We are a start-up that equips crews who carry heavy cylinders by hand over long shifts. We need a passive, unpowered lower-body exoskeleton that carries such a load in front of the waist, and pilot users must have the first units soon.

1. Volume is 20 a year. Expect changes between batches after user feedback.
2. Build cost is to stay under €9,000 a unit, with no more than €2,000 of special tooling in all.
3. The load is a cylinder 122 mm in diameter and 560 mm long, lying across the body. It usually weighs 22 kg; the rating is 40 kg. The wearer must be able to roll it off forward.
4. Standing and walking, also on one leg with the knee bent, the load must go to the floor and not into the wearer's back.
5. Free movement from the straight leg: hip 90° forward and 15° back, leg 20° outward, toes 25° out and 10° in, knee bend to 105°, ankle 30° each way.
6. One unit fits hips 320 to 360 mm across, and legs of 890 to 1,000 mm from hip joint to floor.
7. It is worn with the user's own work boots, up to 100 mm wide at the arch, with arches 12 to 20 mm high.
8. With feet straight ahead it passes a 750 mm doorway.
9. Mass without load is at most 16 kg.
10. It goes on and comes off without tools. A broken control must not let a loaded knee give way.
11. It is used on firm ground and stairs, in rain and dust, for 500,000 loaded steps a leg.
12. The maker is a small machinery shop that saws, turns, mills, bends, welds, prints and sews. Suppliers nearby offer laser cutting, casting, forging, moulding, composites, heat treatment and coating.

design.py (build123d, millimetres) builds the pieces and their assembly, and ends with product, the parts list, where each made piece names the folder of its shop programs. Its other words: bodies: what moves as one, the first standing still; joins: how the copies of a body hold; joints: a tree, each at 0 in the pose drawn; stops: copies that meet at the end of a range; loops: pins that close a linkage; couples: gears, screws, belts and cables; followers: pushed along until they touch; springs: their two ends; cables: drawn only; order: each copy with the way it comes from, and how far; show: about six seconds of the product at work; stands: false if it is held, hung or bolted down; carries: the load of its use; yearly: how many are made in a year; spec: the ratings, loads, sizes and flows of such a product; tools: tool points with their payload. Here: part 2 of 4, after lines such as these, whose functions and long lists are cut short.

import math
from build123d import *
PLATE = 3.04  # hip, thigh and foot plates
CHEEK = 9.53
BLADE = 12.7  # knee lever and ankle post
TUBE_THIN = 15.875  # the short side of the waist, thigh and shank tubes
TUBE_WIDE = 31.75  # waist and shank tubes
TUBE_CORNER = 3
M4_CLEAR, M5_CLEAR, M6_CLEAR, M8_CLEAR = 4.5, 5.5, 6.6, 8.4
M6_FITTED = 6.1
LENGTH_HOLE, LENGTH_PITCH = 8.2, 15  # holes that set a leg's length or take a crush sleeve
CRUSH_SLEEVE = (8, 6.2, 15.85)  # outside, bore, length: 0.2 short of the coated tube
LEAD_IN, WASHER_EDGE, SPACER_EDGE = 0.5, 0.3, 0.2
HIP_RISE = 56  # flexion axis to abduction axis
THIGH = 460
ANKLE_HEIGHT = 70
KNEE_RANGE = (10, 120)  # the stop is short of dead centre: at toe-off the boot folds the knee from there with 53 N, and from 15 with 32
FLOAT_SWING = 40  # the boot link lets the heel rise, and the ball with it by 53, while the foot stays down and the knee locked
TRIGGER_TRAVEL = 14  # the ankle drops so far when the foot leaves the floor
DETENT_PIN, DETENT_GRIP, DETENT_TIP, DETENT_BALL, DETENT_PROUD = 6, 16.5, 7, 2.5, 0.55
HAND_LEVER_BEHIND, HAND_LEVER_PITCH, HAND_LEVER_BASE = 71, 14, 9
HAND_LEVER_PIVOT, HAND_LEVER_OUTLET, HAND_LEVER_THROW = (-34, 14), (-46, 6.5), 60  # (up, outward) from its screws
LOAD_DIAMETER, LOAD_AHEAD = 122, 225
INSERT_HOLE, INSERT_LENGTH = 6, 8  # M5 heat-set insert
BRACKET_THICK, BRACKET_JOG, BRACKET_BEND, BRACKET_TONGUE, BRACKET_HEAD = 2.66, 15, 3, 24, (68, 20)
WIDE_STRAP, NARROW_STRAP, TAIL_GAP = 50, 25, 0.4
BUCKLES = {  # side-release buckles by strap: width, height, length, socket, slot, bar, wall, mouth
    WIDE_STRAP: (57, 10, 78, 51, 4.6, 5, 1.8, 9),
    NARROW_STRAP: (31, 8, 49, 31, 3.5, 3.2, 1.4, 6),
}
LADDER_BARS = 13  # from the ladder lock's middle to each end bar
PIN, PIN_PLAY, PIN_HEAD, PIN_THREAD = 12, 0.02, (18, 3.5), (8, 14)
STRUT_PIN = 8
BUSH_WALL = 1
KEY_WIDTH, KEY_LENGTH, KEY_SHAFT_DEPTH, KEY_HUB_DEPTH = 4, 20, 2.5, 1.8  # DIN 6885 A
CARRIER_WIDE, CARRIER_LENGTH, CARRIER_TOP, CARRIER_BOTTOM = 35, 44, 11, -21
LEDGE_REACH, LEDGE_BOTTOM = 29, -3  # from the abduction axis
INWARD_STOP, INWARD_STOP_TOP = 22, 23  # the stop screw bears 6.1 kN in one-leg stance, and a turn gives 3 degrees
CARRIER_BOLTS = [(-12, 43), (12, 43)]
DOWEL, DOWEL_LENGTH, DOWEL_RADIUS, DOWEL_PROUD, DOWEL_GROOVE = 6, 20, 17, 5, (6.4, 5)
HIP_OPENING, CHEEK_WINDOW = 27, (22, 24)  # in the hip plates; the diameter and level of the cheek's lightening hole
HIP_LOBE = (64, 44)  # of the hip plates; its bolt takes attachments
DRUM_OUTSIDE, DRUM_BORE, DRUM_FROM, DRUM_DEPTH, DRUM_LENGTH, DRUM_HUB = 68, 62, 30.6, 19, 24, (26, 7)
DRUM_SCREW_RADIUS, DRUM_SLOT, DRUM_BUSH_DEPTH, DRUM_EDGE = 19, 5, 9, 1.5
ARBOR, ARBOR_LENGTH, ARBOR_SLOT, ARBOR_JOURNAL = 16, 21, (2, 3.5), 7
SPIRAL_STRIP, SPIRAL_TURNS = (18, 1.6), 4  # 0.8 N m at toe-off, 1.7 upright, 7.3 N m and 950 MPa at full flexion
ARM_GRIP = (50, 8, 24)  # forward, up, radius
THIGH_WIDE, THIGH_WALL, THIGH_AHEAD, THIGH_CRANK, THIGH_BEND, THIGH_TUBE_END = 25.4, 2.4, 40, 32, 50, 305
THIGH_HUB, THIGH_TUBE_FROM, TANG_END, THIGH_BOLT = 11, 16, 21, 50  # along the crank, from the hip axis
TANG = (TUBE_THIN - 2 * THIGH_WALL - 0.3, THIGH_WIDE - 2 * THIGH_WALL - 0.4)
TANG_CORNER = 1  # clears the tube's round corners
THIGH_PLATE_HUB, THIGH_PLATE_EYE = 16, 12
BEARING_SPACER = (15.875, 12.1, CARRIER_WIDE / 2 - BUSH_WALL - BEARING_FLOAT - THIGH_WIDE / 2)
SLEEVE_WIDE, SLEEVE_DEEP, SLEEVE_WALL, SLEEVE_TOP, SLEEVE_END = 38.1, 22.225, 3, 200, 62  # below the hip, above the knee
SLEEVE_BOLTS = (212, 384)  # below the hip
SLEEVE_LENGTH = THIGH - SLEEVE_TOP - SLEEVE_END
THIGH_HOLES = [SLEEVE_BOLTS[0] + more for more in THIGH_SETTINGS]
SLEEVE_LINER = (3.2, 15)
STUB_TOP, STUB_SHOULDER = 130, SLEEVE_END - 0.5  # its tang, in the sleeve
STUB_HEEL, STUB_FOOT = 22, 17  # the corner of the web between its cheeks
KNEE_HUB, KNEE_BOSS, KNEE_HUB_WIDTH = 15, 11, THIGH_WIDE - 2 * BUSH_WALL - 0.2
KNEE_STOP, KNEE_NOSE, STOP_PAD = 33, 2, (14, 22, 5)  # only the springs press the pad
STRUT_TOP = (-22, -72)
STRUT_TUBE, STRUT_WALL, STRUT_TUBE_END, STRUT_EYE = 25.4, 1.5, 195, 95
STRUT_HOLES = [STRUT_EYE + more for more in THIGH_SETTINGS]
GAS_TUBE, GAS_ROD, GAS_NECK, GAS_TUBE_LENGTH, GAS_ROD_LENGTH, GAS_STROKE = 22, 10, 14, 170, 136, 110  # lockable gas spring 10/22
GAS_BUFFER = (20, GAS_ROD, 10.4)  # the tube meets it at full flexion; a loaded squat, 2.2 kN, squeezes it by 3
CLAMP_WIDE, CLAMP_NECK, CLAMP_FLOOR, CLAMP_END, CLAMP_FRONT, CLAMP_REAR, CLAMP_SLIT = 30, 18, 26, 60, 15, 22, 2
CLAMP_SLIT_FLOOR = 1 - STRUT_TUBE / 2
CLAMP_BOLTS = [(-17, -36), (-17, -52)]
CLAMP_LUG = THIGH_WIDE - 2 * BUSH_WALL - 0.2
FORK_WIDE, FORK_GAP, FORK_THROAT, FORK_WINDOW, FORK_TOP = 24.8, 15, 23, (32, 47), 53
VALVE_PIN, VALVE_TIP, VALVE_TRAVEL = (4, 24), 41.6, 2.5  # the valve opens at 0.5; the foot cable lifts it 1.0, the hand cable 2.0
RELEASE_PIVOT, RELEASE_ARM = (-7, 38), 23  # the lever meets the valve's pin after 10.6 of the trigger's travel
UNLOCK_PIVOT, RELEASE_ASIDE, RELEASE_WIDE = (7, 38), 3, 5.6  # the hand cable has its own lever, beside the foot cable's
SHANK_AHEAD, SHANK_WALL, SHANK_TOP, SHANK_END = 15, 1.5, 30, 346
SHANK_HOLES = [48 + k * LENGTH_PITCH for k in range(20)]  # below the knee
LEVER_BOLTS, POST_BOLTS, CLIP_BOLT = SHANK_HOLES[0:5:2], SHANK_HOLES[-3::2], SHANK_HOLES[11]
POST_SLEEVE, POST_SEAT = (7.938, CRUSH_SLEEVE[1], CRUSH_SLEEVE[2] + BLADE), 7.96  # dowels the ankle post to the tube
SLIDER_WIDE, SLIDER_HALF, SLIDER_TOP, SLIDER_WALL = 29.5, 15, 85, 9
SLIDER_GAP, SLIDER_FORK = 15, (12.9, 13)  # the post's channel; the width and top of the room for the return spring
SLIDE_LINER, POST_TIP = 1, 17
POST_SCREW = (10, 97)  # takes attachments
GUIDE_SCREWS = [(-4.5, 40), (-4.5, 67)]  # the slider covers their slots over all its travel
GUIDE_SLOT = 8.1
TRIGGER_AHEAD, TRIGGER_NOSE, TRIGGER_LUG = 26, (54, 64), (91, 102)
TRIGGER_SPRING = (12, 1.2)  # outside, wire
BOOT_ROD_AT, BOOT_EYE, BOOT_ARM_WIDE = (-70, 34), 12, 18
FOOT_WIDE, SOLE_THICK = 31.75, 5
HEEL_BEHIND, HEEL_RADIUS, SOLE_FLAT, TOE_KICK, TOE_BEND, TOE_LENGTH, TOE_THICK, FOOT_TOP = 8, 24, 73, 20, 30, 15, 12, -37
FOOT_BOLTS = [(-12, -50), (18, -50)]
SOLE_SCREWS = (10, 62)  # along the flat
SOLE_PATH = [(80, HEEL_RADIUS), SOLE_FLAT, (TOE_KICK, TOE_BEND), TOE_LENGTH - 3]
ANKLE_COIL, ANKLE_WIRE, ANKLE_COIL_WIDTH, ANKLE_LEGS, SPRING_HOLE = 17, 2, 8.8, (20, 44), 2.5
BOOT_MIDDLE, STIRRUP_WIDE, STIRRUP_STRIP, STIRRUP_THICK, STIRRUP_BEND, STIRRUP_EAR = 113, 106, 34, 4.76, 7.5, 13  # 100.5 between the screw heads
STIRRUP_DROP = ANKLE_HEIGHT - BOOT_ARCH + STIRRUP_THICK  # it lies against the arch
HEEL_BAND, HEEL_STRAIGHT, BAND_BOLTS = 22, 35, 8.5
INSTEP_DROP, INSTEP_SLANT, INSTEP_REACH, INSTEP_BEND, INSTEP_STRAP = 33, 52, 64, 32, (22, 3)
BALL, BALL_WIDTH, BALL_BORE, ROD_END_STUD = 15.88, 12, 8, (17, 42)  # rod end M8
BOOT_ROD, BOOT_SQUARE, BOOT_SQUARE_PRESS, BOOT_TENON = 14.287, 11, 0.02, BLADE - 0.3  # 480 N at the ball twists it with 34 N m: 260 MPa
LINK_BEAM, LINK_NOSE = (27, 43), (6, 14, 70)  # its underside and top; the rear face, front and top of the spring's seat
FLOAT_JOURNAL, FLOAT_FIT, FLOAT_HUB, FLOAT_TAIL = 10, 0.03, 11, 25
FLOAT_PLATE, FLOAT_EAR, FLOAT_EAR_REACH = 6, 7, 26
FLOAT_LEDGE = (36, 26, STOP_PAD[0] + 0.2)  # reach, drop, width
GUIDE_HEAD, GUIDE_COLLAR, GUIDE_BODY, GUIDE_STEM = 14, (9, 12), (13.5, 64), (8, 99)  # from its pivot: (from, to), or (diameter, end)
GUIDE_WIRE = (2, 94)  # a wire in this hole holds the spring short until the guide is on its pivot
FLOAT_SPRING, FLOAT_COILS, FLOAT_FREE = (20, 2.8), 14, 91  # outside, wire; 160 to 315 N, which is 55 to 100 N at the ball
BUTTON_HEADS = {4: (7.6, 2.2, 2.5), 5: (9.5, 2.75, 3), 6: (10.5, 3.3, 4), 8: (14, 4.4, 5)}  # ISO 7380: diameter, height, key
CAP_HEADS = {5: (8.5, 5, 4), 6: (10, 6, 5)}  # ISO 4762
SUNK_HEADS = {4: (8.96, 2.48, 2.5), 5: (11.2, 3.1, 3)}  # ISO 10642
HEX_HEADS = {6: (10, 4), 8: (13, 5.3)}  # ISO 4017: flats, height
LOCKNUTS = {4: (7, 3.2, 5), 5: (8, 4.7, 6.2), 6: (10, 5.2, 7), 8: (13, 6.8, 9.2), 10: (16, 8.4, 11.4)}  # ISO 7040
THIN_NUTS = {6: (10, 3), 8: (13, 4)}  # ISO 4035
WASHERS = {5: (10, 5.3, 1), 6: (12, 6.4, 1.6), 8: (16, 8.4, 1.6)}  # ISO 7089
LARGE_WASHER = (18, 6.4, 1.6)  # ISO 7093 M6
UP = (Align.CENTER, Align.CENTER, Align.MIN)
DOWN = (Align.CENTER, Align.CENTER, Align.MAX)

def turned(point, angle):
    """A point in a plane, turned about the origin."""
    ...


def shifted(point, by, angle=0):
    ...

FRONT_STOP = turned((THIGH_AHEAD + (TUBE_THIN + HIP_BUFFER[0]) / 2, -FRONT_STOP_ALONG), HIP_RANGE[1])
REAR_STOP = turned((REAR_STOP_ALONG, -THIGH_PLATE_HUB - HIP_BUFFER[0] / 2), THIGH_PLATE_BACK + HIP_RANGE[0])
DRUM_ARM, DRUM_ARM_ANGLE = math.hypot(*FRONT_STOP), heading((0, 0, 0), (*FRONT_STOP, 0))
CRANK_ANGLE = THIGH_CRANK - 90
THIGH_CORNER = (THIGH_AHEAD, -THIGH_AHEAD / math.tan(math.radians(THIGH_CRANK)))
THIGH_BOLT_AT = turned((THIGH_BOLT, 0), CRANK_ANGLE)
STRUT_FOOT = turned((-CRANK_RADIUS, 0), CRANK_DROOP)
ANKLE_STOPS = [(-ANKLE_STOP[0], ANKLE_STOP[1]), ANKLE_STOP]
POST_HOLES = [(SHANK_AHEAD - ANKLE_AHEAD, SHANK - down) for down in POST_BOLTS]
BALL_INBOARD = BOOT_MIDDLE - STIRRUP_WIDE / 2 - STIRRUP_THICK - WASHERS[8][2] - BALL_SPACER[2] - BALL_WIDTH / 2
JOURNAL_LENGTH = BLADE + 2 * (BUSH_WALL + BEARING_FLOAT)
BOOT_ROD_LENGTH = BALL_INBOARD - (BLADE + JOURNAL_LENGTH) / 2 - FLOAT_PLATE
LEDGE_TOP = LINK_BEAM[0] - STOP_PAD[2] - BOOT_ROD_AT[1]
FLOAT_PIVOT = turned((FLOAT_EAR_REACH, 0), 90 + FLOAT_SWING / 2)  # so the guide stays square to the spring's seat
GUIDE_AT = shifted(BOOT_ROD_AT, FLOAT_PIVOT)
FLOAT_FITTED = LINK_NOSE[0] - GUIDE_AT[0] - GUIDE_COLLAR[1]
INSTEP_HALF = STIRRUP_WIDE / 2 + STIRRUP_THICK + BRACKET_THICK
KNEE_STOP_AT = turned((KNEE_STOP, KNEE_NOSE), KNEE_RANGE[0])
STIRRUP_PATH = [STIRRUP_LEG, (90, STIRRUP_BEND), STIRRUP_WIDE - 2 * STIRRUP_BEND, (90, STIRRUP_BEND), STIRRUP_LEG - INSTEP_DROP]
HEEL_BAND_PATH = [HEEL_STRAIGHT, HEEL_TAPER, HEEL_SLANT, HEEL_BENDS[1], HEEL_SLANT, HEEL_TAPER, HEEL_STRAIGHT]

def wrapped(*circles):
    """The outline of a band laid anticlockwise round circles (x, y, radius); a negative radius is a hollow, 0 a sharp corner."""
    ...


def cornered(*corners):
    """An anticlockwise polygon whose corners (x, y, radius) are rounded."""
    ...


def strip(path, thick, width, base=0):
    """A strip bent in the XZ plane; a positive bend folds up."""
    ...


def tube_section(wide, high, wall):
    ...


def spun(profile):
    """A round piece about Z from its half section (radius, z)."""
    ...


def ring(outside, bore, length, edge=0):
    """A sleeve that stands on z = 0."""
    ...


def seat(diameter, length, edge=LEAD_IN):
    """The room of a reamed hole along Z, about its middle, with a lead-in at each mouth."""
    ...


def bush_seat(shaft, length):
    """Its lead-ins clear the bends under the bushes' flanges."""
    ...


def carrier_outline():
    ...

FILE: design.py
def make_carrier_block():
    """Swings on the abduction pin and spaces the cheeks; its ledge holds the inward stop screw. X is outward."""
    with BuildPart() as block:
        extrude(carrier_outline(), CARRIER_LENGTH / 2, both=True)
        with Locations((-CARRIER_WIDE / 2, LEDGE_BOTTOM)):
            Box(CARRIER_WIDE, CARRIER_WIDE, CARRIER_LENGTH, align=(Align.MAX, Align.MAX, Align.CENTER), mode=Mode.SUBTRACT)
        add(bush_seat(PIN, CARRIER_LENGTH), mode=Mode.SUBTRACT)
        with Locations(*[Location((0, up - HIP_RISE, along), (0, 90, 0)) for along, up in CARRIER_BOLTS]):
            Hole(M6_FITTED / 2)
        with Locations(Location((-INWARD_STOP, 0, 0), (90, 0, 0))):  # tapped M8
            Hole(4)
    return block.part


def make_hip_cheek():
    """Its bush is pressed in from the carrier's side. In one-leg stance that bears 3.4 kN: 35 MPa, where 250 are allowed."""
    half, top = CARRIER_LENGTH / 2 - 1, HIP_RISE + LEDGE_BOTTOM - 0.5
    with BuildPart() as cheek:
        extrude(wrapped((0, 0, half), (half - 8, top - 8, 8), (8 - half, top - 8, 8)), CHEEK / 2, both=True)
        with Locations(Location((0, 0, -CHEEK / 2), (180, 0, 0))):
            CounterSinkHole(PIN / 2 + BUSH_WALL, PIN / 2 + 2 * BUSH_WALL, counter_sink_angle=90)
        with Locations((0, CHEEK_WINDOW[1])):
            Hole(CHEEK_WINDOW[0] / 2)
        with Locations(*CARRIER_BOLTS):
            Hole(M6_FITTED / 2)
    return cheek.part


def hip_plate(disc):
    """Lies on a cheek and carries both flexion stops."""
    with BuildPart() as plate:
        extrude(wrapped((*REAR_STOP, 11), (0, 0, disc), (40, 19, -8), (*HIP_LOBE, 16), (*FRONT_STOP, 12),
                        (20, 112, -60), (*CARRIER_BOLTS[0], 9)), PLATE / 2, both=True)
        Hole(HIP_OPENING / 2)
        with Locations(*CARRIER_BOLTS):
            Hole(M6_CLEAR / 2)
        with Locations(FRONT_STOP, REAR_STOP, HIP_LOBE):
            Hole(M8_CLEAR / 2)
    return plate.part


def make_inner_hip_plate():
    return hip_plate(CARRIER_LENGTH / 2)


def make_outer_hip_plate():
    """Its disc closes the spring drum."""
    return hip_plate(DRUM_OUTSIDE / 2)


DRUM_SCREWS = [turned((DRUM_SCREW_RADIUS, 0), 45 + 90 * k) for k in range(4)]


def make_spring_drum():
    """Open at z = 0. The slot in its wall takes the spring's outer hook."""
    with BuildPart() as drum:
        Cylinder(DRUM_OUTSIDE / 2, DRUM_LENGTH, align=UP)
        chamfer(drum.edges().sort_by(Axis.Z)[-1], DRUM_EDGE)
        Cylinder(DRUM_HUB[0] / 2, DRUM_LENGTH + DRUM_HUB[1], align=UP)
        chamfer(drum.edges().sort_by(Axis.Z)[-1], DRUM_EDGE)
        Cylinder(DRUM_BORE / 2, DRUM_DEPTH, align=UP, mode=Mode.SUBTRACT)
        with Locations(Location((0, 0, DRUM_DEPTH), (180, 0, 0))):
            CounterSinkHole(STRUT_PIN / 2 + BUSH_WALL, STRUT_PIN / 2 + 2 * BUSH_WALL, DRUM_BUSH_DEPTH, 90)
        with Locations((-DRUM_BORE / 2, 0)):
            Box(10, DRUM_SLOT, DRUM_DEPTH, align=UP, mode=Mode.SUBTRACT)
        with Locations(*DRUM_SCREWS):  # tapped M4
            Hole(2)
    return drum.part


def make_drum_arm():
    """The drum is wound up by its round grip, then tied to the front stop's bolt."""
    grip = (*turned(ARM_GRIP, -DRUM_ARM_ANGLE), ARM_GRIP[2])
    with BuildPart() as arm:
        extrude(wrapped((0, 0, DRUM_SCREW_RADIUS + 7), grip, (74, -17, -5), (DRUM_ARM, 0, 10), (66, 51, -40)), PLATE / 2, both=True)
        Hole(DRUM_HUB[0] / 2 + 0.15)
        with Locations(*DRUM_SCREWS):
            Hole(M4_CLEAR / 2)
        with Locations((DRUM_ARM, 0)):
            Hole(M8_CLEAR / 2)
    return arm.part


# ---------------------------------------------------------------- thigh and knee
def thigh_head_outline():
    half, ease = TUBE_THIN / 2, 8
    root = math.sqrt((THIGH_HUB + ease + 0.1) ** 2 - (half + ease) ** 2)
    return wrapped((0, 0, THIGH_HUB), (root, -half - ease, -ease), (TANG_END, -half, 0), (TANG_END, half, 0), (root, half + ease, -ease))


def tang_section():
    with BuildSketch() as section:
        RectangleRounded(*TANG, TANG_CORNER)
    return section.sketch


def make_thigh_head():
    """The hub on the hip shaft. Its neck is butt-welded to the thigh tube; its short tang centres the tube and backs the weld."""
    with BuildPart() as head:
        extrude(thigh_head_outline(), THIGH_WIDE / 2, both=True)
        with BuildSketch(Plane.YZ.offset(THIGH_TUBE_FROM)):
            Rectangle(2 * TUBE_THIN, 2 * THIGH_WIDE)
            add(tang_section(), mode=Mode.SUBTRACT)
        extrude(amount=TANG_END, mode=Mode.SUBTRACT)
        chamfer(head.faces().sort_by(Axis.X)[-1].edges(), LEAD_IN)
        add(seat(PIN, THIGH_WIDE), mode=Mode.SUBTRACT)
        Box(PIN / 2 + KEY_HUB_DEPTH, KEY_WIDTH, THIGH_WIDE, align=(Align.MIN, Align.CENTER, Align.CENTER), mode=Mode.SUBTRACT)
    return head.part


def make_thigh_plate():
    with BuildPart() as plate:
        extrude(wrapped((0, 0, THIGH_PLATE_HUB), (*STRUT_TOP, THIGH_PLATE_EYE), (14, -75, -20), (*THIGH_BOLT_AT, 10)), PLATE / 2, both=True)
        Hole(BEARING_SPACER[0] / 2 + 0.1)
        with Locations(THIGH_BOLT_AT):
            Hole(M6_FITTED / 2)
        with Locations(STRUT_TOP):
            Hole(STRUT_PIN / 2)
    return plate.part


def make_thigh_tube():
    """Cranked forward, so that the strut clears it. With 480 N on one fully bent leg it has 355 MPa; at 32 HRC it yields at 850."""
    start = turned((THIGH_TUBE_FROM, 0), CRANK_ANGLE)
    with BuildPart() as tube:
        with BuildLine() as path:
            FilletPolyline((THIGH_AHEAD, -THIGH_TUBE_END), THIGH_CORNER, start, radius=THIGH_BEND)
        with BuildSketch(Plane.XZ.offset(THIGH_TUBE_END)):
            with Locations((THIGH_AHEAD, 0)):
                add(tube_section(TUBE_THIN, THIGH_WIDE, THIGH_WALL))
        sweep(path=path.line)
        with Locations(THIGH_BOLT_AT):
            Hole(M6_FITTED / 2)
        with Locations(*[(THIGH_AHEAD, -down) for down in THIGH_HOLES]):
            Hole(LENGTH_HOLE / 2)
    return tube.part


def make_thigh_sleeve():
    """Hangs down from its upper end at the origin."""
    with BuildPart() as sleeve:
        with BuildSketch(Plane.XZ):
            add(tube_section(SLEEVE_DEEP, SLEEVE_WIDE, SLEEVE_WALL))
        extrude(amount=SLEEVE_LENGTH)
        with Locations(*[(0, SLEEVE_TOP - down) for down in SLEEVE_BOLTS]):
            Hole(LENGTH_HOLE / 2)
    return sleeve.part


def make_sleeve_liner():
    with BuildPart() as liner:
        with BuildSketch():
            RectangleRounded(SLEEVE_LINER[1], SLEEVE_LENGTH, 2, align=(Align.CENTER, Align.MAX))
        extrude(amount=SLEEVE_LINER[0] / 2, both=True)
        with Locations(*[(0, SLEEVE_TOP - down) for down in SLEEVE_BOLTS]):
            Hole(M8_CLEAR / 2)
    return liner.part


def knee_stub_outline():
    rear, front = THIGH_AHEAD - TUBE_THIN / 2, THIGH_AHEAD + TUBE_THIN / 2
    return wrapped((0, 0, KNEE_HUB), (THIGH_AHEAD + SLEEVE_DEEP / 2 - 22, 33, 22), (front + 10, 60, -10), (front - 3, STUB_TOP - 3, 3),
                   (rear + 3, STUB_TOP - 3, 3), (rear - 28, 60, -28))


def make_knee_stub():
    """A fork in one piece, whose tang plugs the sleeve's lower end; the web between its cheeks is the straight knee's stop."""
    with BuildPart() as stub:
        extrude(knee_stub_outline(), SLEEVE_WIDE / 2, both=True)
        with Locations(*[(THIGH_AHEAD, STUB_SHOULDER, k * THIGH_WIDE) for k in (-1, 1)]):
            Box(SLEEVE_DEEP, STUB_TOP, THIGH_WIDE, align=(Align.CENTER, Align.MIN, Align.CENTER), mode=Mode.SUBTRACT)
        with Locations((0, STUB_FOOT - STUB_TOP / 2), (STUB_HEEL - STUB_TOP / 2, 0)):
            Box(STUB_TOP, STUB_TOP, THIGH_WIDE, mode=Mode.SUBTRACT)
        add(seat(PIN, SLEEVE_WIDE), mode=Mode.SUBTRACT)
        with Locations((THIGH_AHEAD, THIGH - SLEEVE_BOLTS[1])):
            Hole(LENGTH_HOLE / 2)
    return stub.part


def make_stop_pad():
    with BuildPart() as pad:
        with BuildSketch():
            RectangleRounded(*STOP_PAD[:2], 2)
        extrude(amount=STOP_PAD[2])
    return pad.part


def strut_clamp_outline():
    return wrapped((0, 0, 11), (-16, -21, -5), (2 - CLAMP_REAR, -29, 2), (2 - CLAMP_REAR, 2 - CLAMP_END, 2),
                   (CLAMP_FRONT - 2, 2 - CLAMP_END, 2), (CLAMP_FRONT - 6, -24, 6))


def make_strut_clamp():
    """The strut's upper eye: a slit socket, on whose floor the strut tube bears."""
    with BuildPart() as clamp:
        extrude(strut_clamp_outline(), CLAMP_WIDE / 2, both=True)
        with Locations(*[(0, 0, k * (CLAMP_LUG + CLAMP_WIDE) / 2) for k in (-1, 1)]):
            Box(2 * CLAMP_REAR, 2 * CLAMP_NECK, CLAMP_WIDE, mode=Mode.SUBTRACT)
        add(bush_seat(STRUT_PIN, CLAMP_LUG), mode=Mode.SUBTRACT)
        with Locations(Location((0, -CLAMP_END, 0), (90, 0, 0))):
            CounterSinkHole(STRUT_TUBE / 2, STRUT_TUBE / 2 + LEAD_IN, CLAMP_END - CLAMP_FLOOR, 90)
        with Locations((CLAMP_SLIT_FLOOR, 0)):
            Box(CLAMP_REAR, 3 * CLAMP_END, CLAMP_SLIT, align=(Align.MAX, Align.CENTER, Align.CENTER), mode=Mode.SUBTRACT)
        with Locations(*CLAMP_BOLTS):
            Hole(M5_CLEAR / 2)
    return clamp.part


def make_strut_tube():
    """The gas spring slides in it and is pinned at the hole that goes with the thigh's length. The origin is the upper pin."""
    with BuildPart() as tube:
        with BuildSketch(Plane.XZ.offset(CLAMP_FLOOR)):
            Circle(STRUT_TUBE / 2)
            Circle(STRUT_TUBE / 2 - STRUT_WALL, mode=Mode.SUBTRACT)
        extrude(amount=STRUT_TUBE_END - CLAMP_FLOOR)
        with Locations(*[(0, -down) for down in STRUT_HOLES]):
            Hole(LENGTH_HOLE / 2)
    return tube.part


def knee_lever_outline():
    tip = KNEE_STOP + 7
    throat = (-17.5, -35.5, -6)  # round the gas spring's head
    nose = [(*turned(circle, KNEE_RANGE[0]), circle[2]) for circle in ((tip - 5, -13, 5), (tip - 1, KNEE_NOSE - 1, 1), (21, KNEE_NOSE + 5, -5))]
    return wrapped((0, 0, KNEE_HUB), throat, (*STRUT_FOOT, 9), (-18, -87, -20), (SHANK_AHEAD, -LEVER_BOLTS[-1], 10),
                   (SHANK_AHEAD + 32, -34, -20), *nose)


KNEE_STOP_HOLE = 17


def make_knee_lever():
    """Carries the shank, the strut's lower pin behind the knee and the stop screw in front of it."""
    with BuildPart() as lever:
        extrude(knee_lever_outline(), BLADE / 2, both=True)
        Cylinder(KNEE_BOSS, KNEE_HUB_WIDTH)
        add(bush_seat(PIN, KNEE_HUB_WIDTH), mode=Mode.SUBTRACT)
        with Locations(STRUT_FOOT):
            add(bush_seat(STRUT_PIN, BLADE), mode=Mode.SUBTRACT)
        with Locations(*[(SHANK_AHEAD, -down) for down in LEVER_BOLTS]):
            Hole(LENGTH_HOLE / 2)
        with Locations(Location((*KNEE_STOP_AT, 0), KNEE_RANGE[0]) * Rot(90, 0, 0)):  # tapped M6
            Cylinder(3, KNEE_STOP_HOLE, align=UP, mode=Mode.SUBTRACT)
    return lever.part


def make_shank_tube():
    """The origin is level with the knee. In a loaded step the edges of its holes have 340 MPa, under the steel's fatigue limit of 400."""
    with BuildPart() as tube:
        with BuildSketch(Plane.XZ.offset(SHANK_TOP)):
            add(tube_section(TUBE_WIDE, TUBE_THIN, SHANK_WALL))
        extrude(amount=SHANK_END - SHANK_TOP)
        with Locations(*[(0, -down) for down in SHANK_HOLES if down not in POST_BOLTS]):
            Hole(LENGTH_HOLE / 2)
        with Locations(*[(0, -down) for down in POST_BOLTS]):
            Hole(POST_SEAT / 2)
    return tube.part


# ---------------------------------------------------------------- ankle, foot and binding
def ankle_post_outline():
    front, lug, (rear, top) = SLIDER_HALF - SLIDER_WALL - 0.5, TRIGGER_AHEAD + 8, shifted(POST_HOLES[0], (-10, 10))
    return cornered((-SLIDER_HALF, POST_TIP, 8), (front, POST_TIP, 8), (front, TRIGGER_LUG[0], 5), (lug, TRIGGER_LUG[0], 2), (lug, TRIGGER_LUG[1], 1),
                    (lug - 17, TRIGGER_LUG[1], 6), (rear + 16, top, 9), (rear, top, 9), *boot_arm(rear, -SLIDER_HALF))


def boot_arm(upper_root, lower_root):
    """The corners of the post's arm, which falls at 45 degrees to the eye of the boot rod."""
    def flank(side, x):
        return x, BOOT_ROD_AT[1] + x - BOOT_ROD_AT[0] + side * BOOT_ARM_WIDE / math.sqrt(2)

    eye = [(*shifted(BOOT_ROD_AT, (-BOOT_EYE, side * BOOT_EYE), 45), BOOT_EYE - 1) for side in (1, -1)]
    return (*flank(1, upper_root), 12), *eye, (*flank(-1, lower_root), 5)


def guide_slots():
    """The guide screws bear on their upper ends in stance."""
    play = (GUIDE_SLOT - STRUT_PIN) / 2
    return [wrapped((x, y - TRIGGER_TRAVEL + play, GUIDE_SLOT / 2), (x, y - play, GUIDE_SLOT / 2)) for x, y in GUIDE_SCREWS]


def make_ankle_post():
    """Ends the shank: guides the slider, holds the cable's adjuster in front and the boot rod behind."""
    with BuildPart() as post:
        extrude(ankle_post_outline(), BLADE / 2, both=True)
        extrude(guide_slots(), BLADE, both=True, mode=Mode.SUBTRACT)
        with Locations(*POST_HOLES):
            Hole(POST_SEAT / 2)
        with Locations(POST_SCREW):  # tapped M5
            Hole(2.5)
        with Locations(Location((TRIGGER_AHEAD, 0, 0), (90, 0, 0))):  # tapped M8
            Hole(4)
        with Locations(BOOT_ROD_AT):
            Box(BOOT_SQUARE, BOOT_SQUARE, BLADE, mode=Mode.SUBTRACT)
    return post.part


def ankle_slider_outline():
    nose = TRIGGER_AHEAD + 8
    return wrapped((0, 0, SLIDER_HALF), (SLIDER_HALF + 5, TRIGGER_NOSE[0] - 5, -5), (nose - 2, TRIGGER_NOSE[0] + 2, 2), (nose - 2, TRIGGER_NOSE[1] - 2, 2),
                   (SLIDER_HALF + 5, TRIGGER_NOSE[1] + 5, -5), (SLIDER_HALF - 2, SLIDER_TOP - 2, 2), (6 - SLIDER_HALF, SLIDER_TOP - 6, 6))


def slider_pocket():
    """Seen from behind. It runs out at the top and into the fork below: it has no floor on which grit could lodge."""
    half, low = SLIDER_GAP / 2, SLIDER_FORK[1] - 3
    return cornered((-half, low, 3.3), (half, low, 3.3), (half, SLIDER_TOP + 10, 3.3), (-half, SLIDER_TOP + 10, 3.3))


def make_ankle_slider():
    """Rides on the post and bears the ankle pin; its fork holds the return spring."""
    with BuildPart() as slider:
        extrude(ankle_slider_outline(), SLIDER_WIDE / 2, both=True)
        add(bush_seat(PIN, SLIDER_WIDE), mode=Mode.SUBTRACT)
        with Locations(*GUIDE_SCREWS):
            add(seat(STRUT_PIN, SLIDER_WIDE), mode=Mode.SUBTRACT)
        with BuildSketch(Plane.ZY.offset(SLIDER_WALL - SLIDER_HALF)):
            add(slider_pocket())
        extrude(amount=2 * SLIDER_HALF, mode=Mode.SUBTRACT)
        with Locations((0, SLIDER_FORK[1])):
            Box(3 * SLIDER_HALF, 3 * SLIDER_HALF, SLIDER_FORK[0], align=(Align.CENTER, Align.MAX, Align.CENTER), mode=Mode.SUBTRACT)
        with Locations(Location((ANKLE_COIL / 2, 0, ANKLE_COIL_WIDTH / 2), (90, 0, 0))):
            Hole(SPRING_HOLE / 2, ANKLE_LEGS[0] + 2)
        with Locations(Location((TRIGGER_AHEAD, 0, 0), (90, 0, 0))):  # tapped M8
            Hole(4)
    return slider.part


def make_slide_liner():
    """Hangs on the guide screws at each side of the post, which it bears and wipes."""
    front, low = SLIDER_HALF - SLIDER_WALL - 0.3, POST_TIP - 2
    with BuildPart() as liner:
        extrude(cornered((-SLIDER_HALF, low, 2), (front, low, 2), (front, SLIDER_TOP, 1), (-SLIDER_HALF, SLIDER_TOP, 6)), SLIDE_LINER / 2, both=True)
        with Locations(*GUIDE_SCREWS):
            Hole(LENGTH_HOLE / 2)
    return liner.part


def make_foot_plate():
    with BuildPart() as plate:
        extrude(wrapped((0, 0, 15), (*ANKLE_STOPS[0], 9), (-36, -26, -16), (*FOOT_BOLTS[0], 9), (*FOOT_BOLTS[1], 9),
                        (39, -26, -16), (*ANKLE_STOPS[1], 9)), PLATE / 2, both=True)
        Hole(PIN / 2)
        with Locations(*ANKLE_STOPS, *FOOT_BOLTS):
            Hole(M6_CLEAR / 2)
    return plate.part


def foot_outline():
    under = SOLE_THICK - ANKLE_HEIGHT
    ball = (SOLE_FLAT - HEEL_BEHIND, under + TOE_BEND)
    tip = shifted(ball, (TOE_LENGTH - 3, 3 - TOE_BEND), TOE_KICK)
    return wrapped((-HEEL_BEHIND, under + HEEL_RADIUS, HEEL_RADIUS), (*ball, TOE_BEND), (*tip, 3), (42, under + TOE_THICK + 10, -10),
                   (22, FOOT_TOP - 6, 6), (3 - HEEL_BEHIND - HEEL_RADIUS, FOOT_TOP - 3, 3))


FOOT_SPRING_DEPTH = 9
SOLE_SCREW_DEPTH = 9


def make_foot():
    """A round heel to land on and a kicked toe to roll off."""
    with BuildPart() as foot:
        extrude(foot_outline(), FOOT_WIDE / 2, both=True)
        with Locations(*FOOT_BOLTS):
            Hole(M6_CLEAR / 2)
        with Locations(Location((ANKLE_COIL / 2, FOOT_TOP, -ANKLE_COIL_WIDTH / 2), (90, 0, 0))):
            Hole(SPRING_HOLE / 2, FOOT_SPRING_DEPTH)
        with Locations(*[Location((x - HEEL_BEHIND, SOLE_THICK - ANKLE_HEIGHT, 0), (90, 0, 0)) for x in SOLE_SCREWS]):  # tapped M4
            Hole(2, SOLE_SCREW_DEPTH)
    return foot.part


def make_sole():
    with BuildPart() as sole:
        add(strip(SOLE_PATH, SOLE_THICK, FOOT_WIDE, 1))
        with Locations(*[(x, 0) for x in SOLE_SCREWS]):  # the screws' heads pull into the rubber
            Hole(3.5)
    return sole.part


def boot_rod_square():
    half = (BOOT_SQUARE + BOOT_SQUARE_PRESS) / 2
    return cornered((-half, -half, 0), (half, -half, 0), (half, half, 0), (-half, half, 0))


def boot_journal_profile():
    """From the rod's inner end to the float bracket's square."""
    r, root = (FLOAT_JOURNAL - FLOAT_FIT) / 2, BOOT_ROD_LENGTH + FLOAT_PLATE
    return [(r - WASHER_EDGE, root + JOURNAL_LENGTH), (r, root + JOURNAL_LENGTH - WASHER_EDGE), (r, root)]


def make_boot_rod():
    """Its squares are pressed into the ankle post, below z = 0, and the float bracket; the boot link swings on its journal."""
    journal = boot_journal_profile()
    with BuildPart() as rod:
        with BuildSketch(Plane.XY.offset(-BOOT_TENON)):
            add(boot_rod_square())
        extrude(amount=BOOT_TENON + BOOT_ROD_LENGTH + FLOAT_PLATE)
        chamfer(rod.edges().group_by(Axis.Z)[0], WASHER_EDGE)
        Cylinder(BOOT_ROD / 2, 2 * BALL_INBOARD, mode=Mode.INTERSECT)
        Cylinder(BOOT_ROD / 2, BOOT_ROD_LENGTH, align=UP)
        add(spun([(0, journal[0][1]), *journal, (0, journal[-1][1])]))
        Hole(CRUSH_SLEEVE[1] / 2)
    return rod.part


def float_ledge():
    """Its corners, from the rear face round the underside."""
    reach, drop, _ = FLOAT_LEDGE
    return (1, 1 - drop, 1), (8, 5 - drop, 5), (reach - 2, LEDGE_TOP - 4, 2), (reach - 1, LEDGE_TOP - 1, 1), (6, LEDGE_TOP - 6, 6)


def float_bracket_outline():
    hub = (0, 0, FLOAT_HUB)
    return wrapped(hub, (-5, -16, -5), *float_ledge()[:-1], hub, (FLOAT_PIVOT[0] + FLOAT_EAR + 5, 16, -5), (*FLOAT_PIVOT, FLOAT_EAR))

def make_left_float_bracket():
    """Fast on the boot rod. Its ear bears the spring's guide; the link lies on its ledge."""
    with BuildPart() as bracket:
        extrude(float_bracket_outline(), FLOAT_PLATE, dir=(0, 0, -1))
        extrude(wrapped(*float_ledge()), FLOAT_LEDGE[2], dir=(0, 0, 1))
        Box(BOOT_SQUARE, BOOT_SQUARE, FLOAT_PLATE, align=DOWN, mode=Mode.SUBTRACT)
        with Locations(FLOAT_PIVOT):  # tapped M6
            Hole(3)
    return bracket.part


def make_right_float_bracket():
    with BuildPart() as bracket:
        add(make_left_float_bracket())
        mirror(about=Plane.XY, mode=Mode.REPLACE)
    return bracket.part


def boot_link_outline():
    (under, top), (seat_face, front, tip), x = LINK_BEAM, LINK_NOSE, BOOT_ROD_AT[0]
    hub = (*BOOT_ROD_AT, FLOAT_HUB)
    tail = [(*shifted(BOOT_ROD_AT, circle, -FLOAT_SWING), circle[2]) for circle in ((-4, 4 - FLOAT_TAIL, 4), (-1, 1 - FLOAT_TAIL, 1), (5, -15.5, -5))]
    return wrapped(hub, *tail, hub, (x + 11, under - 5, -5), (front - 3, under + 3, 3), (front - 5, tip - 5, 5), (seat_face + 1, tip - 1, 1),
                   (seat_face - 5, top + 5, -5), (x + 8, top + 5, -5))


def make_boot_link():
    """Swings on the boot rod and holds the rod end, whose thread sets the boot's height; the float spring presses its nose."""
    with BuildPart() as link:
        extrude(boot_link_outline(), BLADE / 2, both=True)
        with Locations(BOOT_ROD_AT):
            add(bush_seat(FLOAT_JOURNAL, BLADE), mode=Mode.SUBTRACT)
        with Locations(Rot(90, 0, 0)):  # tapped M8
            Hole(4)
        with Locations(Location((0, GUIDE_AT[1], 0), (0, 90, 0))):
            Hole(M8_CLEAR / 2)
    return link.part


def float_guide_profile():
    """From the tip of its stem to the end of its head."""
    (stem, tip), (body, step), (back, face) = GUIDE_STEM, GUIDE_BODY, GUIDE_COLLAR
    collar, head = FLOAT_SPRING[0] / 2, GUIDE_HEAD / 2
    return [(stem / 2 - 1, tip), (stem / 2, tip - 1), (stem / 2, step), (body / 2 - 1, step), (body / 2, step - 1), (body / 2, face),
            (collar, face), (collar, back), (head, back), (head, 1 - back), (head - 1, -back)]


def make_float_guide():
    """Pivots on the float bracket, seats the spring and keeps it straight; its stem slides in the boot link's nose."""
    profile = float_guide_profile()
    with BuildPart() as guide:
        add(spun([(0, profile[0][1]), *profile, (0, profile[-1][1])]))
        for diameter, along in ((LENGTH_HOLE, 0), GUIDE_WIRE):
            with Locations(Location((0, 0, along), (0, 90, 0))):
                Hole(diameter / 2)
    return guide.part


def make_stirrup():
    """Passes under the boot's arch; its long leg is the outer one."""
    with BuildPart() as stirrup:
        add(strip(STIRRUP_PATH, STIRRUP_THICK, STIRRUP_STRIP, 2))
        fillet(stirrup.edges().filter_by(Axis.X).group_by(Axis.Z)[-2] + stirrup.edges().filter_by(Axis.X).group_by(Axis.Z)[-1], 10)
        with Locations(Location((0, 0, STIRRUP_DROP), (0, 90, 0))):
            Hole(LENGTH_HOLE / 2)
        with Locations(*[Location((0, k * BAND_BOLTS, STIRRUP_DROP - INSTEP_DROP), (0, 90, 0)) for k in (-1, 1)]):
            Hole(M5_CLEAR / 2)
    return stirrup.part


def make_heel_band():
    with BuildPart() as band:
        add(strip(HEEL_BAND_PATH, BRACKET_THICK, HEEL_BAND))
        fillet(band.edges().filter_by(Axis.Z).group_by(Axis.X)[0], 8)
        with Locations((STIRRUP_STRIP / 2, 0)), GridLocations(2 * BAND_BOLTS, 0, 2, 1):
            Hole(M5_CLEAR / 2)
    return band.part


# ---------------------------------------------------------------- bought parts
def screw_shank(m, length):
    return [(0, -length), (m / 2 - 0.6, -length), (m / 2, 0.6 - length)]


def key_socket(flats, top, depth):
    with BuildPart() as socket:
        with BuildSketch(Plane.XY.offset(top)):
            RegularPolygon(flats / 2, 6, major_radius=False)
        extrude(amount=-depth)
    return socket.part


def hexagon(flats, height):
    """A nut's or bolt's hexagon with its corners turned off."""
    r, corner = flats / 2, 0.6 * flats
    with BuildPart() as body:
        with BuildSketch():
            RegularPolygon(r, 6, major_radius=False)
        extrude(amount=height)
        add(spun([(0, 0), (r - 0.05, 0), (corner, 0.08 * flats), (corner, height - 0.08 * flats), (r - 0.05, height), (0, height)]), mode=Mode.INTERSECT)
    return body.part


def make_button_screw(m, length):
    across, high, key = BUTTON_HEADS[m]
    with BuildPart() as screw:
        with BuildSketch(Plane.XZ):
            with BuildLine():
                Polyline((0.62 * key, high), (0, high), *screw_shank(m, length), (m / 2, 0), (across / 2, 0), (across / 2, 0.15 * high))
                RadiusArc((across / 2, 0.15 * high), (0.62 * key, high), -0.6 * across)
            make_face()
        revolve(axis=Axis.Z)
        add(key_socket(key, high, 0.6 * high), mode=Mode.SUBTRACT)
    return screw.part


def make_cap_screw(m, length):
    across, high, key = CAP_HEADS[m]
    with BuildPart() as screw:
        add(spun([*screw_shank(m, length), (m / 2, 0), (across / 2, 0), (across / 2, high - 0.5), (across / 2 - 0.5, high), (0, high)]))
        add(key_socket(key, high, 0.55 * high), mode=Mode.SUBTRACT)
    return screw.part


def make_countersunk_screw(m, length):
    across, high, key = SUNK_HEADS[m]
    with BuildPart() as screw:
        add(spun([*screw_shank(m, length), (m / 2, -high), (across / 2, 0), (0, 0)]))
        add(key_socket(key, 0, 0.7 * high), mode=Mode.SUBTRACT)
    return screw.part


def make_hexagon_bolt(m, length):
    with BuildPart() as bolt:
        add(hexagon(*HEX_HEADS[m]))
        add(spun([*screw_shank(m, length), (m / 2, 0), (0, 0)]))
    return bolt.part


def make_shoulder_screw(length):
    """ISO 7379, 8 mm on M6; the shoulder ends on z = 0."""
    r, top = STRUT_PIN / 2, length + 5.5
    with BuildPart() as screw:
        add(spun([*screw_shank(6, 11), (3, -2.6), (2.29, -2.6), (2.29, 0), (r - 0.24, 0), (r, 0.24), (r, length - 2), (r - 0.24, length - 2),
                  (r - 0.24, length), (6.5, length), (6.5, top - 0.52), (5.98, top), (0, top)]))
        add(key_socket(4, top, 3.3), mode=Mode.SUBTRACT)
    return screw.part


def make_locknut(m):
    flats, high, collar = LOCKNUTS[m]
    with BuildPart() as nut:
        add(hexagon(flats, high))
        with Locations((0, 0, high)):
            Cone(0.47 * flats, 0.4 * flats, collar - high, align=UP)
        Hole(m / 2)
    return nut.part


def make_jam_nut(m):
    with BuildPart() as nut:
        add(hexagon(*THIN_NUTS[m]))
        Hole(m / 2)
    return nut.part


def make_washer(m):
    return ring(*WASHERS[m])


def make_large_washer():
    return ring(*LARGE_WASHER)


def make_insert():
    with BuildPart() as insert:
        Cylinder(INSERT_HOLE / 2, INSERT_LENGTH, align=DOWN)
        Hole(2.5)
    return insert.part


def make_swivel_dowel():
    """ISO 8734."""
    r, lead = DOWEL / 2, 1.2
    with BuildPart() as dowel:
        add(spun([(0, 0), (r - lead * math.tan(math.radians(15)), 0), (r, lead), (r, DOWEL_LENGTH), (0, DOWEL_LENGTH)]))
        fillet(dowel.edges().sort_by(Axis.Z)[-1], 0.08 * DOWEL)
    return dowel.part


def make_hip_key():
    with BuildPart() as key:
        with BuildSketch():
            SlotOverall(KEY_LENGTH, KEY_WIDTH)
        extrude(amount=KEY_WIDTH)
    return key.part


def make_bush(bore, length, flange):
    """PTFE-lined; the flange seats on z = 0."""
    r, outside, end = bore / 2, bore / 2 + BUSH_WALL, BUSH_WALL - length
    return spun([(r, end), (outside - 0.2, end), (outside, end + 0.6), (outside, 0), (flange / 2, 0), (flange / 2, BUSH_WALL), (r + 0.5, BUSH_WALL), (r, 0.5)])


def make_tube_plug():
    with BuildPart() as plug:
        with BuildSketch():
            RectangleRounded(TUBE_WIDE, TUBE_THIN, TUBE_CORNER)
        extrude(amount=3)
        fillet(plug.faces().sort_by(Axis.Z)[-1].edges(), 1.2)
        with BuildSketch():
            RectangleRounded(TUBE_WIDE - 2 * SHANK_WALL, TUBE_THIN - 2 * SHANK_WALL, TUBE_CORNER - SHANK_WALL)
            Rectangle(TUBE_WIDE - 2 * SHANK_WALL - 4, TUBE_THIN - 2 * SHANK_WALL - 4, mode=Mode.SUBTRACT)
        extrude(amount=-10)
    return plug.part


def make_hip_spring(flexion):
    """A flat spiral as it sits at that flexion: the inner hook along X, the outer one in the drum's slot."""
    wide, thick = SPIRAL_STRIP
    first, last = ARBOR / 2 + thick / 2 + 0.2, DRUM_BORE / 2 - thick / 2 - 0.2
    play = math.degrees((DRUM_SLOT - thick) / DRUM_OUTSIDE)
    wound = 360 * (SPIRAL_TURNS - 1) + (flexion + CRANK_ANGLE - DRUM_ARM_ANGLE - 180 - play) % 360
    count = 8 * SPIRAL_TURNS
    with BuildPart() as spring:
        with BuildSketch():
            with BuildLine():
                flanks = [[turned((first + (last - first) * k / count + side, 0), -wound * k / count) for k in range(count + 1)] for side in (-thick / 2, thick / 2)]
                for flank in flanks:
                    for k in range(0, count, 2):
                        ThreePointArc(*flank[k:k + 3])
                for k in (0, -1):
                    Line(flanks[0][k], flanks[1][k])
            make_face()
            with Locations((first - 1.8, 0)):
                Rectangle(5.2, thick)
            with Locations(turned((last + 1.6, 0), -wound)):
                Rectangle(4.8, thick, rotation=-wound)
        extrude(amount=wide / 2, both=True)
    return spring.part


def make_trigger_spring():
    outside, wire = TRIGGER_SPRING
    return ring(outside, outside - 2 * wire, TRIGGER_LUG[0] - TRIGGER_NOSE[1])


def make_float_spring():
    outside, wire = FLOAT_SPRING
    return ring(outside, outside - 2 * wire, FLOAT_FITTED)


def make_ankle_spring(toe_up):
    """Centres the foot: one leg is in the slider and one in the foot."""
    r = ANKLE_COIL / 2
    with BuildPart() as spring:
        Cylinder(r + ANKLE_WIRE / 2 + 0.05, ANKLE_COIL_WIDTH + ANKLE_WIRE + 0.1)
        Hole(r - ANKLE_WIRE / 2 - 0.05)
        with Locations(Location((r, 0, ANKLE_COIL_WIDTH / 2), (-90, 0, 0))):
            Cylinder(ANKLE_WIRE / 2, ANKLE_LEGS[0], align=UP)
        with Locations(Rot(0, 0, toe_up) * Location((r, 0, -ANKLE_COIL_WIDTH / 2), (90, 0, 0))):
            Cylinder(ANKLE_WIRE / 2, ANKLE_LEGS[1], align=UP)
    return spring.part


def make_gas_spring_tube():
    """Its eye is at the origin, with the hole along Y; the rod's guide is at the other end."""
    r, rod, end = GAS_TUBE / 2, GAS_ROD / 2 + 0.05, GAS_NECK + GAS_TUBE_LENGTH
    with BuildPart() as tube:
        add(spun([(0, GAS_NECK), (r - 1.5, GAS_NECK), (r, GAS_NECK + 1.5), (r, end - 2), (r - 2, end), (rod, end), (rod, end - 22),
                  (r - 1.5, end - 22), (r - 1.5, GAS_NECK + 6), (0, GAS_NECK + 6)]))
        with BuildSketch(Plane.XZ):
            Circle(9)
            with Locations((0, GAS_NECK / 2)):
                Rectangle(12, GAS_NECK + 1)
            Circle(STRUT_PIN / 2 + 0.05, mode=Mode.SUBTRACT)
        extrude(amount=5, both=True)
    return tube.part


def make_gas_spring_rod():
    """With its forked release head, about the lower pin."""
    cable, hand_cable = RELEASE_PIVOT[0] - RELEASE_ARM, UNLOCK_PIVOT[0] - RELEASE_ARM
    with BuildPart() as rod:
        extrude(cornered((-10, -10, 9), (10, -10, 9), (10, FORK_TOP, 3), (-10, FORK_TOP, 3)), FORK_WIDE / 2, both=True)
        with Locations((0, FORK_THROAT)):
            Box(30, 40, FORK_GAP, align=(Align.CENTER, Align.MAX, Align.CENTER), mode=Mode.SUBTRACT)
        extrude(cornered((cable - 5, FORK_THROAT, 1), (0, FORK_THROAT, 0), (0, FORK_THROAT + 6, 0), (cable - 5, FORK_THROAT + 4, 1)), 7, both=True)
        extrude(cornered((hand_cable - 5, FORK_TOP - 3, 1), (0, FORK_TOP - 3, 0), (0, FORK_TOP, 0), (hand_cable - 5, FORK_TOP, 1)), 7, both=True)
        with Locations((cable, FORK_THROAT, RELEASE_ASIDE), (hand_cable, FORK_TOP, -RELEASE_ASIDE)):  # through the sheaths' stops
            Cylinder(1.2, 14, rotation=(90, 0, 0), mode=Mode.SUBTRACT)
        with Locations((0, sum(FORK_WINDOW) / 2)):  # room for the levers
            Box(FORK_WIDE, FORK_WINDOW[1] - FORK_WINDOW[0], 4 * RELEASE_ASIDE, mode=Mode.SUBTRACT)
        with Locations(RELEASE_PIVOT, UNLOCK_PIVOT):
            Hole(1.55)
        Hole(STRUT_PIN / 2 + 0.02)
        with Locations(Location((0, FORK_TOP, 0), (-90, 0, 0))):
            Cylinder(GAS_ROD / 2, GAS_ROD_LENGTH, align=UP)
        with Locations(Location((0, VALVE_TIP, 0), (-90, 0, 0))):
            Cylinder(VALVE_PIN[0] / 2 + 0.03, VALVE_PIN[1] + VALVE_TRAVEL, align=UP, mode=Mode.SUBTRACT)
    return rod.part


def make_gas_spring_valve_pin():  # it runs on through the rod to the valve in the piston
    with BuildPart() as pin:
        Cylinder(VALVE_PIN[0] / 2, VALVE_PIN[1], align=UP)
    return pin.part


def make_gas_spring_buffer():
    """Sits on the rod, against the head, and ends the knee's flexion."""
    return ring(*GAS_BUFFER)


def release_lever(nose, side):
    """About its pin, which stands in the head's wall on that side."""
    with BuildPart() as lever:
        extrude(wrapped((-RELEASE_ARM - 3, 0, 1.8), (nose, 0, 2.5)), RELEASE_WIDE / 2, both=True)
        Cylinder(1.5, FORK_WIDE / 2 - RELEASE_ASIDE, align=UP if side > 0 else DOWN)
        with Locations(Location((-RELEASE_ARM, 0, 0), (90, 0, 0))):
            Hole(1)
    return lever.part


def make_gas_spring_lever():
    """Pulled down by the foot cable, it lifts the valve's pin."""
    return release_lever(-RELEASE_PIVOT[0], 1)


def make_gas_spring_hand_lever():
    """Pulled up by the hand cable, it lifts the same pin."""
    return release_lever(0, -1)


def make_hand_release_base():
    """Lies on z = 0 about its screws, with Y up; the cable leaves at the bottom."""
    (up, out), (bottom, cable) = HAND_LEVER_PIVOT, HAND_LEVER_OUTLET
    with BuildPart() as base:
        with BuildSketch():
            RectangleRounded(HAND_LEVER_PITCH + 14, 16, 5)
        extrude(amount=HAND_LEVER_BASE)
        with BuildSketch(Plane.YZ):
            add(cornered((bottom, 0, 1), (0, 0, 0), (0, HAND_LEVER_BASE, 0), (up + 10, HAND_LEVER_BASE, 2), (up + 10, out + 9, 8), (bottom, out + 9, 8)))
        extrude(amount=7, both=True)
        with Locations((0, up - 8.5, out - 8.5)):
            Box(8.4, 22, 22, align=(Align.CENTER, Align.MIN, Align.MIN), mode=Mode.SUBTRACT)
        with Locations(Location((0, up, out), (0, 90, 0))):
            Hole(2.05)
        with Locations(Location((0, bottom, cable), (90, 0, 0))):
            CounterBoreHole(0.9, 2.7, 2, 5)
        with GridLocations(HAND_LEVER_PITCH, 0, 2, 1):  # tapped M5
            Hole(2.5)
    return base.part


def make_hand_release_lever():
    """Flipped outward, it latches and keeps the knee free, to sit, squat or go down stairs."""
    with BuildPart() as lever:
        with BuildSketch(Plane.YZ):
            Circle(7.5)
            add(wrapped((0, 2, 4), (50, 6, 2.5)))
        extrude(amount=4, both=True)
        Cylinder(2, 14, rotation=(0, 90, 0))
    return lever.part


DETENT_SEAT = (DETENT_PIN / 2 + DETENT_PROUD - DETENT_BALL / 2, 0, -DETENT_GRIP - DETENT_BALL / 2)


def make_detent_pin():
    """Its knob seats on z = 0."""
    r, tip = DETENT_PIN / 2, -DETENT_GRIP - DETENT_TIP
    with BuildPart() as pin:
        add(spun([(0, tip), (r - 0.9, tip), (r, tip + 0.9), (r, 0), (5, 0), (5, 2), (3.5, 3), (3.5, 9), (8, 12), (8, 14), (7, 15), (0, 15)]))
        with Locations(Location((-1, 0, DETENT_SEAT[2]), (0, 90, 0))):
            Cylinder(DETENT_BALL / 2 + 0.03, DETENT_PIN, align=UP, mode=Mode.SUBTRACT)
    return pin.part


def make_detent_ball():
    with BuildPart() as ball:
        Sphere(DETENT_BALL / 2)
    return ball.part


ADJUSTER_THREAD, ADJUSTER_HEAD = 20, 9


def make_cable_adjuster():
    """A hollow M8 screw whose head takes the sheath or the wire's nipple."""
    return spun([(1.25, -ADJUSTER_THREAD), *screw_shank(8, ADJUSTER_THREAD)[1:], (4, 0), (5.5, 0), (5.5, ADJUSTER_HEAD - 1), (4.5, ADJUSTER_HEAD),
                 (2.7, ADJUSTER_HEAD), (2.7, 2), (1.25, 2)])


CLIP_REACH, CLIP_HEIGHT, CLIP_FOOT = 11, 3.8, 2.4


def make_cable_clip(screw=M6_CLEAR, bore=5.2):
    """A P-clip about its screw; the cable runs along Y."""
    with BuildPart() as clip:
        with BuildSketch(Plane.XZ):
            with Locations((-CLIP_REACH, 0)):
                Rectangle(CLIP_REACH + 6, CLIP_FOOT, align=(Align.MIN, Align.MIN))
            with Locations((-CLIP_REACH, CLIP_HEIGHT)):
                Circle(CLIP_HEIGHT)
                Circle(bore / 2, mode=Mode.SUBTRACT)
        extrude(amount=6, both=True)
        Hole(screw / 2)
    return clip.part


def make_cable_guide():
    """The hand cable slides through it as the strut shortens."""
    return make_cable_clip(M5_CLEAR, 6)


def make_rod_end_body():
    """The bore is along Y; the stud points down."""
    with BuildPart() as body:
        Cylinder(12, 9, rotation=(90, 0, 0))
        fillet(body.edges().filter_by(GeomType.CIRCLE), 1.35)
        add(spun([(0, -ROD_END_STUD[1]), (3.125, -ROD_END_STUD[1]), (4, 1.25 - ROD_END_STUD[1]), (4, -ROD_END_STUD[0]), (4.48, -13.25), (4.64, -9.97), (0, -9.97)]))
        with Locations((0, -4.5), (0, 4.5)):  # the race lies a little below the eye's faces
            Cylinder(9.16, 0.9, rotation=(90, 0, 0), mode=Mode.SUBTRACT)
        Sphere(BALL / 2 + 0.03, mode=Mode.SUBTRACT)
    return body.part


def make_rod_end_ball():
    with BuildPart() as ball:
        Sphere(BALL / 2)
        Box(BALL, BALL_WIDTH, BALL, mode=Mode.INTERSECT)
        Cylinder(BALL_BORE / 2, BALL_WIDTH, rotation=(90, 0, 0), mode=Mode.SUBTRACT)
    return ball.part


def make_instep_band():
    """Carries the buckle; it arches along Z from its screw on the X axis to the middle of the instep."""
    (wide, thick), half = INSTEP_STRAP, INSTEP_HALF
    with BuildPart() as band:
        with BuildSketch(Plane.XZ):
            for grown, mode in ((thick, Mode.ADD), (0, Mode.SUBTRACT)):
                x, top = half + grown, INSTEP_REACH + grown
                add(cornered((0, -wide / 2, 0), (x, -wide / 2, 0), (x, top, INSTEP_BEND + grown), (0, top, 0)), mode=mode)
        extrude(amount=wide / 2, both=True)
        fillet(band.edges().filter_by(Axis.X).group_by(Axis.Z)[0], 9)
        with Locations(Rot(0, 90, 0)):
            Hole(M5_CLEAR / 2)
    return band.part


def make_instep_ladder_strap():  # ends under the buckle
    wide, thick = INSTEP_STRAP
    with BuildPart() as strap:
        add(make_instep_band(), rotation=(0, 0, 180))
        with BuildSketch(Plane.XZ):  # teeth
            with Locations((INSTEP_BEND - INSTEP_HALF, INSTEP_REACH - INSTEP_BEND)), PolarLocations(INSTEP_BEND + thick, 11, 108, 77):
                Polygon((-0.5, 0), (-0.5, -3.5), (1.2, 0), align=None)
        extrude(amount=wide / 2 - 3, both=True)
    return strap.part


def make_ratchet_buckle():
    """Its base, ribbed lever and release tab, standing on the strap."""
    with BuildPart() as buckle:
        with BuildSketch(Plane.XZ):
            add(cornered((-24, 0, 1), (30, 0, 1), (30, 7, 3), (4, 12, 6), (-24, 6, 2)))
        extrude(amount=12, both=True)
        with Locations((0, 0, 2)):
            Box(70, 20, 12, align=UP, mode=Mode.SUBTRACT)
        with BuildSketch(Plane.XZ):
            add(cornered((-34, 9, 1), (2, 1, 0), (12, 1, 0), (12, 13, 3), (-34, 13, 1)))
            add(cornered((16, 1, 0), (26, 1, 0), (37, 8, 1), (35, 11, 1), (16, 11, 2)))
        extrude(amount=8.5, both=True)
        with Locations((-12, 0, 13)), GridLocations(6, 0, 7, 1):
            Box(2, 14, 2, mode=Mode.SUBTRACT)
    return buckle.part


def make_buckle_socket(strap):
    """The buckle's middle is at the origin, its back on z = 0."""
    wide, high, length, socket, slot, bar, wall, mouth = BUCKLES[strap]
    end, split, deep = -length / 2, socket - length / 2, socket - 1.6 * bar - slot
    with BuildPart() as half:
        with BuildSketch():
            with Locations((end + socket / 2, 0)):
                RectangleRounded(socket, wide, 0.1 * wide)
            with Locations(*[(split - mouth - 0.45 * (deep - mouth), k * 0.62 * wide) for k in (-1, 1)]):  # bays for the fingers
                Ellipse(0.42 * (deep - mouth), 0.27 * wide, mode=Mode.SUBTRACT)
            with Locations((end + bar + slot / 2, 0)):
                Rectangle(slot, strap + 1, mode=Mode.SUBTRACT)
        extrude(amount=high)
        with BuildSketch(Plane.XZ):
            Polygon((split, 0), (split, high), (split - 0.7 * deep, high), (end, 0.72 * high), (end, 0.28 * high), (split - 0.7 * deep, 0), align=None)
        extrude(amount=wide, both=True, mode=Mode.INTERSECT)
        with Locations((split - deep / 2, 0, high / 2)):
            Box(deep, 0.84 * wide, high - 2 * wall, mode=Mode.SUBTRACT)
        with Locations((split - mouth - 0.43 * (deep - mouth), 0, high / 2)):
            Box(0.86 * (deep - mouth), wide + 1, high - 2 * wall, mode=Mode.SUBTRACT)
    return half.part


def make_buckle_plug(strap):
    wide, high, length, socket, slot, bar, wall, mouth = BUCKLES[strap]
    end, split = length / 2, socket - length / 2
    tip, barb, arm, thick = split - socket + 1.6 * bar + slot + 1, split - mouth - 0.2, 0.42 * wide - 0.2, 0.09 * wide
    with BuildPart() as half:
        with BuildSketch(Plane.XY.offset(wall + 0.2)):  # two prongs and the guide between them
            Polygon((split + 1, arm - thick), (split + 1, arm), (barb, arm), (barb, wide / 2), ((barb + tip) / 2, 0.46 * wide),
                    (tip, 0.24 * wide), (tip, 0.17 * wide), ((barb + tip) / 2, arm - thick), align=None)
            mirror(about=Plane.XZ)
            with Locations((split + 1, 0)):
                Rectangle(0.84 * (split - tip), 0.12 * wide, align=(Align.MAX, Align.CENTER))
        extrude(amount=high - 2 * wall - 0.4)
        with BuildSketch(Plane.XZ):
            Polygon((split + 0.1, 0), (split + 4, 0), (end, 0.3 * high), (end, 0.7 * high), (split + 4, high), (split + 0.1, high), align=None)
        extrude(amount=wide / 2, both=True)
        with Locations(*[(end - bar - slot / 2 - k * (bar + slot), 0) for k in (0, 1)]):
            Box(slot, strap + 1, 3 * high, mode=Mode.SUBTRACT)
    return half.part


def make_ladder_lock():
    with BuildPart() as lock:
        with BuildSketch():
            RectangleRounded(2 * LADDER_BARS + 3.2, NARROW_STRAP + 7, 3)
            with GridLocations(LADDER_BARS, 0, 2, 1):
                Rectangle(LADDER_BARS - 3.2, NARROW_STRAP + 1, mode=Mode.SUBTRACT)
        extrude(amount=2.5, both=True)
    return lock.part


def make_strap_loop():
    """Lies round the chest strap and its tail; the strap runs along X."""
    with BuildPart() as loop:
        with BuildSketch(Plane.YZ):
            with Locations((0, 2)):
                RectangleRounded(NARROW_STRAP + 5, 7, 2)
                Rectangle(NARROW_STRAP + 1, 4, mode=Mode.SUBTRACT)
        extrude(amount=5, both=True)
    return loop.part


LOAD_TAIL, LOAD_BARREL, LOAD_NOSE, LOAD_TIP = -240, (-140, 90), 280, 322  # across the frame, from its middle
LOAD_SEAMS = (-130, -121)


def make_practice_load():
    """The inert dummy weight that is carried."""
    r = LOAD_DIAMETER / 2
    with BuildPart() as load:
        with BuildSketch(Plane.XZ):
            with BuildLine():
                Polyline((17, LOAD_NOSE), (0, LOAD_NOSE), (0, LOAD_TAIL), (48, LOAD_TAIL), (r, LOAD_BARREL[0]), (r, LOAD_BARREL[1]))
                TangentArc((r, LOAD_BARREL[1]), (17, LOAD_NOSE), tangent=(0, 1))
            make_face()
        revolve(axis=Axis.Z)
        with Locations(*[(0, 0, at) for at in LOAD_SEAMS]):
            Torus(r, 1, mode=Mode.SUBTRACT)
    return load.part


def make_practice_load_tip():
    return spun([(0, LOAD_NOSE), (17, LOAD_NOSE), (7, LOAD_TIP), (0, LOAD_TIP)])


# ---------------------------------------------------------------- putting it together
# Through bolts have locknuts; screws in tapped holes go in with threadlocker.
PLACES, BODIES, JOINS, ORDER, FASTENERS = {}, {"frame": []}, [], [], {}
STANDARDS = {"Button screw": "ISO7380", "Cap screw": "ISO4762", "Countersunk screw": "ISO10642", "Hexagon bolt": "ISO4017",
             "Locknut": "ISO7040", "Jam nut": "ISO4035", "Washer": "ISO7089"}
FLIP = Rot(180, 0, 0)


def point(place, *at):
    return tuple((place * Pos(*at)).position)


def way(place, *along):
    return tuple((place * Pos(*along)).position - place.position)


def facing(origin, x_dir, z_dir):
    return Location(Plane(origin, x_dir, z_dir))


def new_copy(piece, body, place):
    PLACES.setdefault(piece, []).append(place)
    name = f"{piece}-{len(PLACES[piece])}"
    BODIES.setdefault(body, []).append(name)
    return name


def join(how, first, *others):
    JOINS.extend([first, other, how] for other in others)
    return first
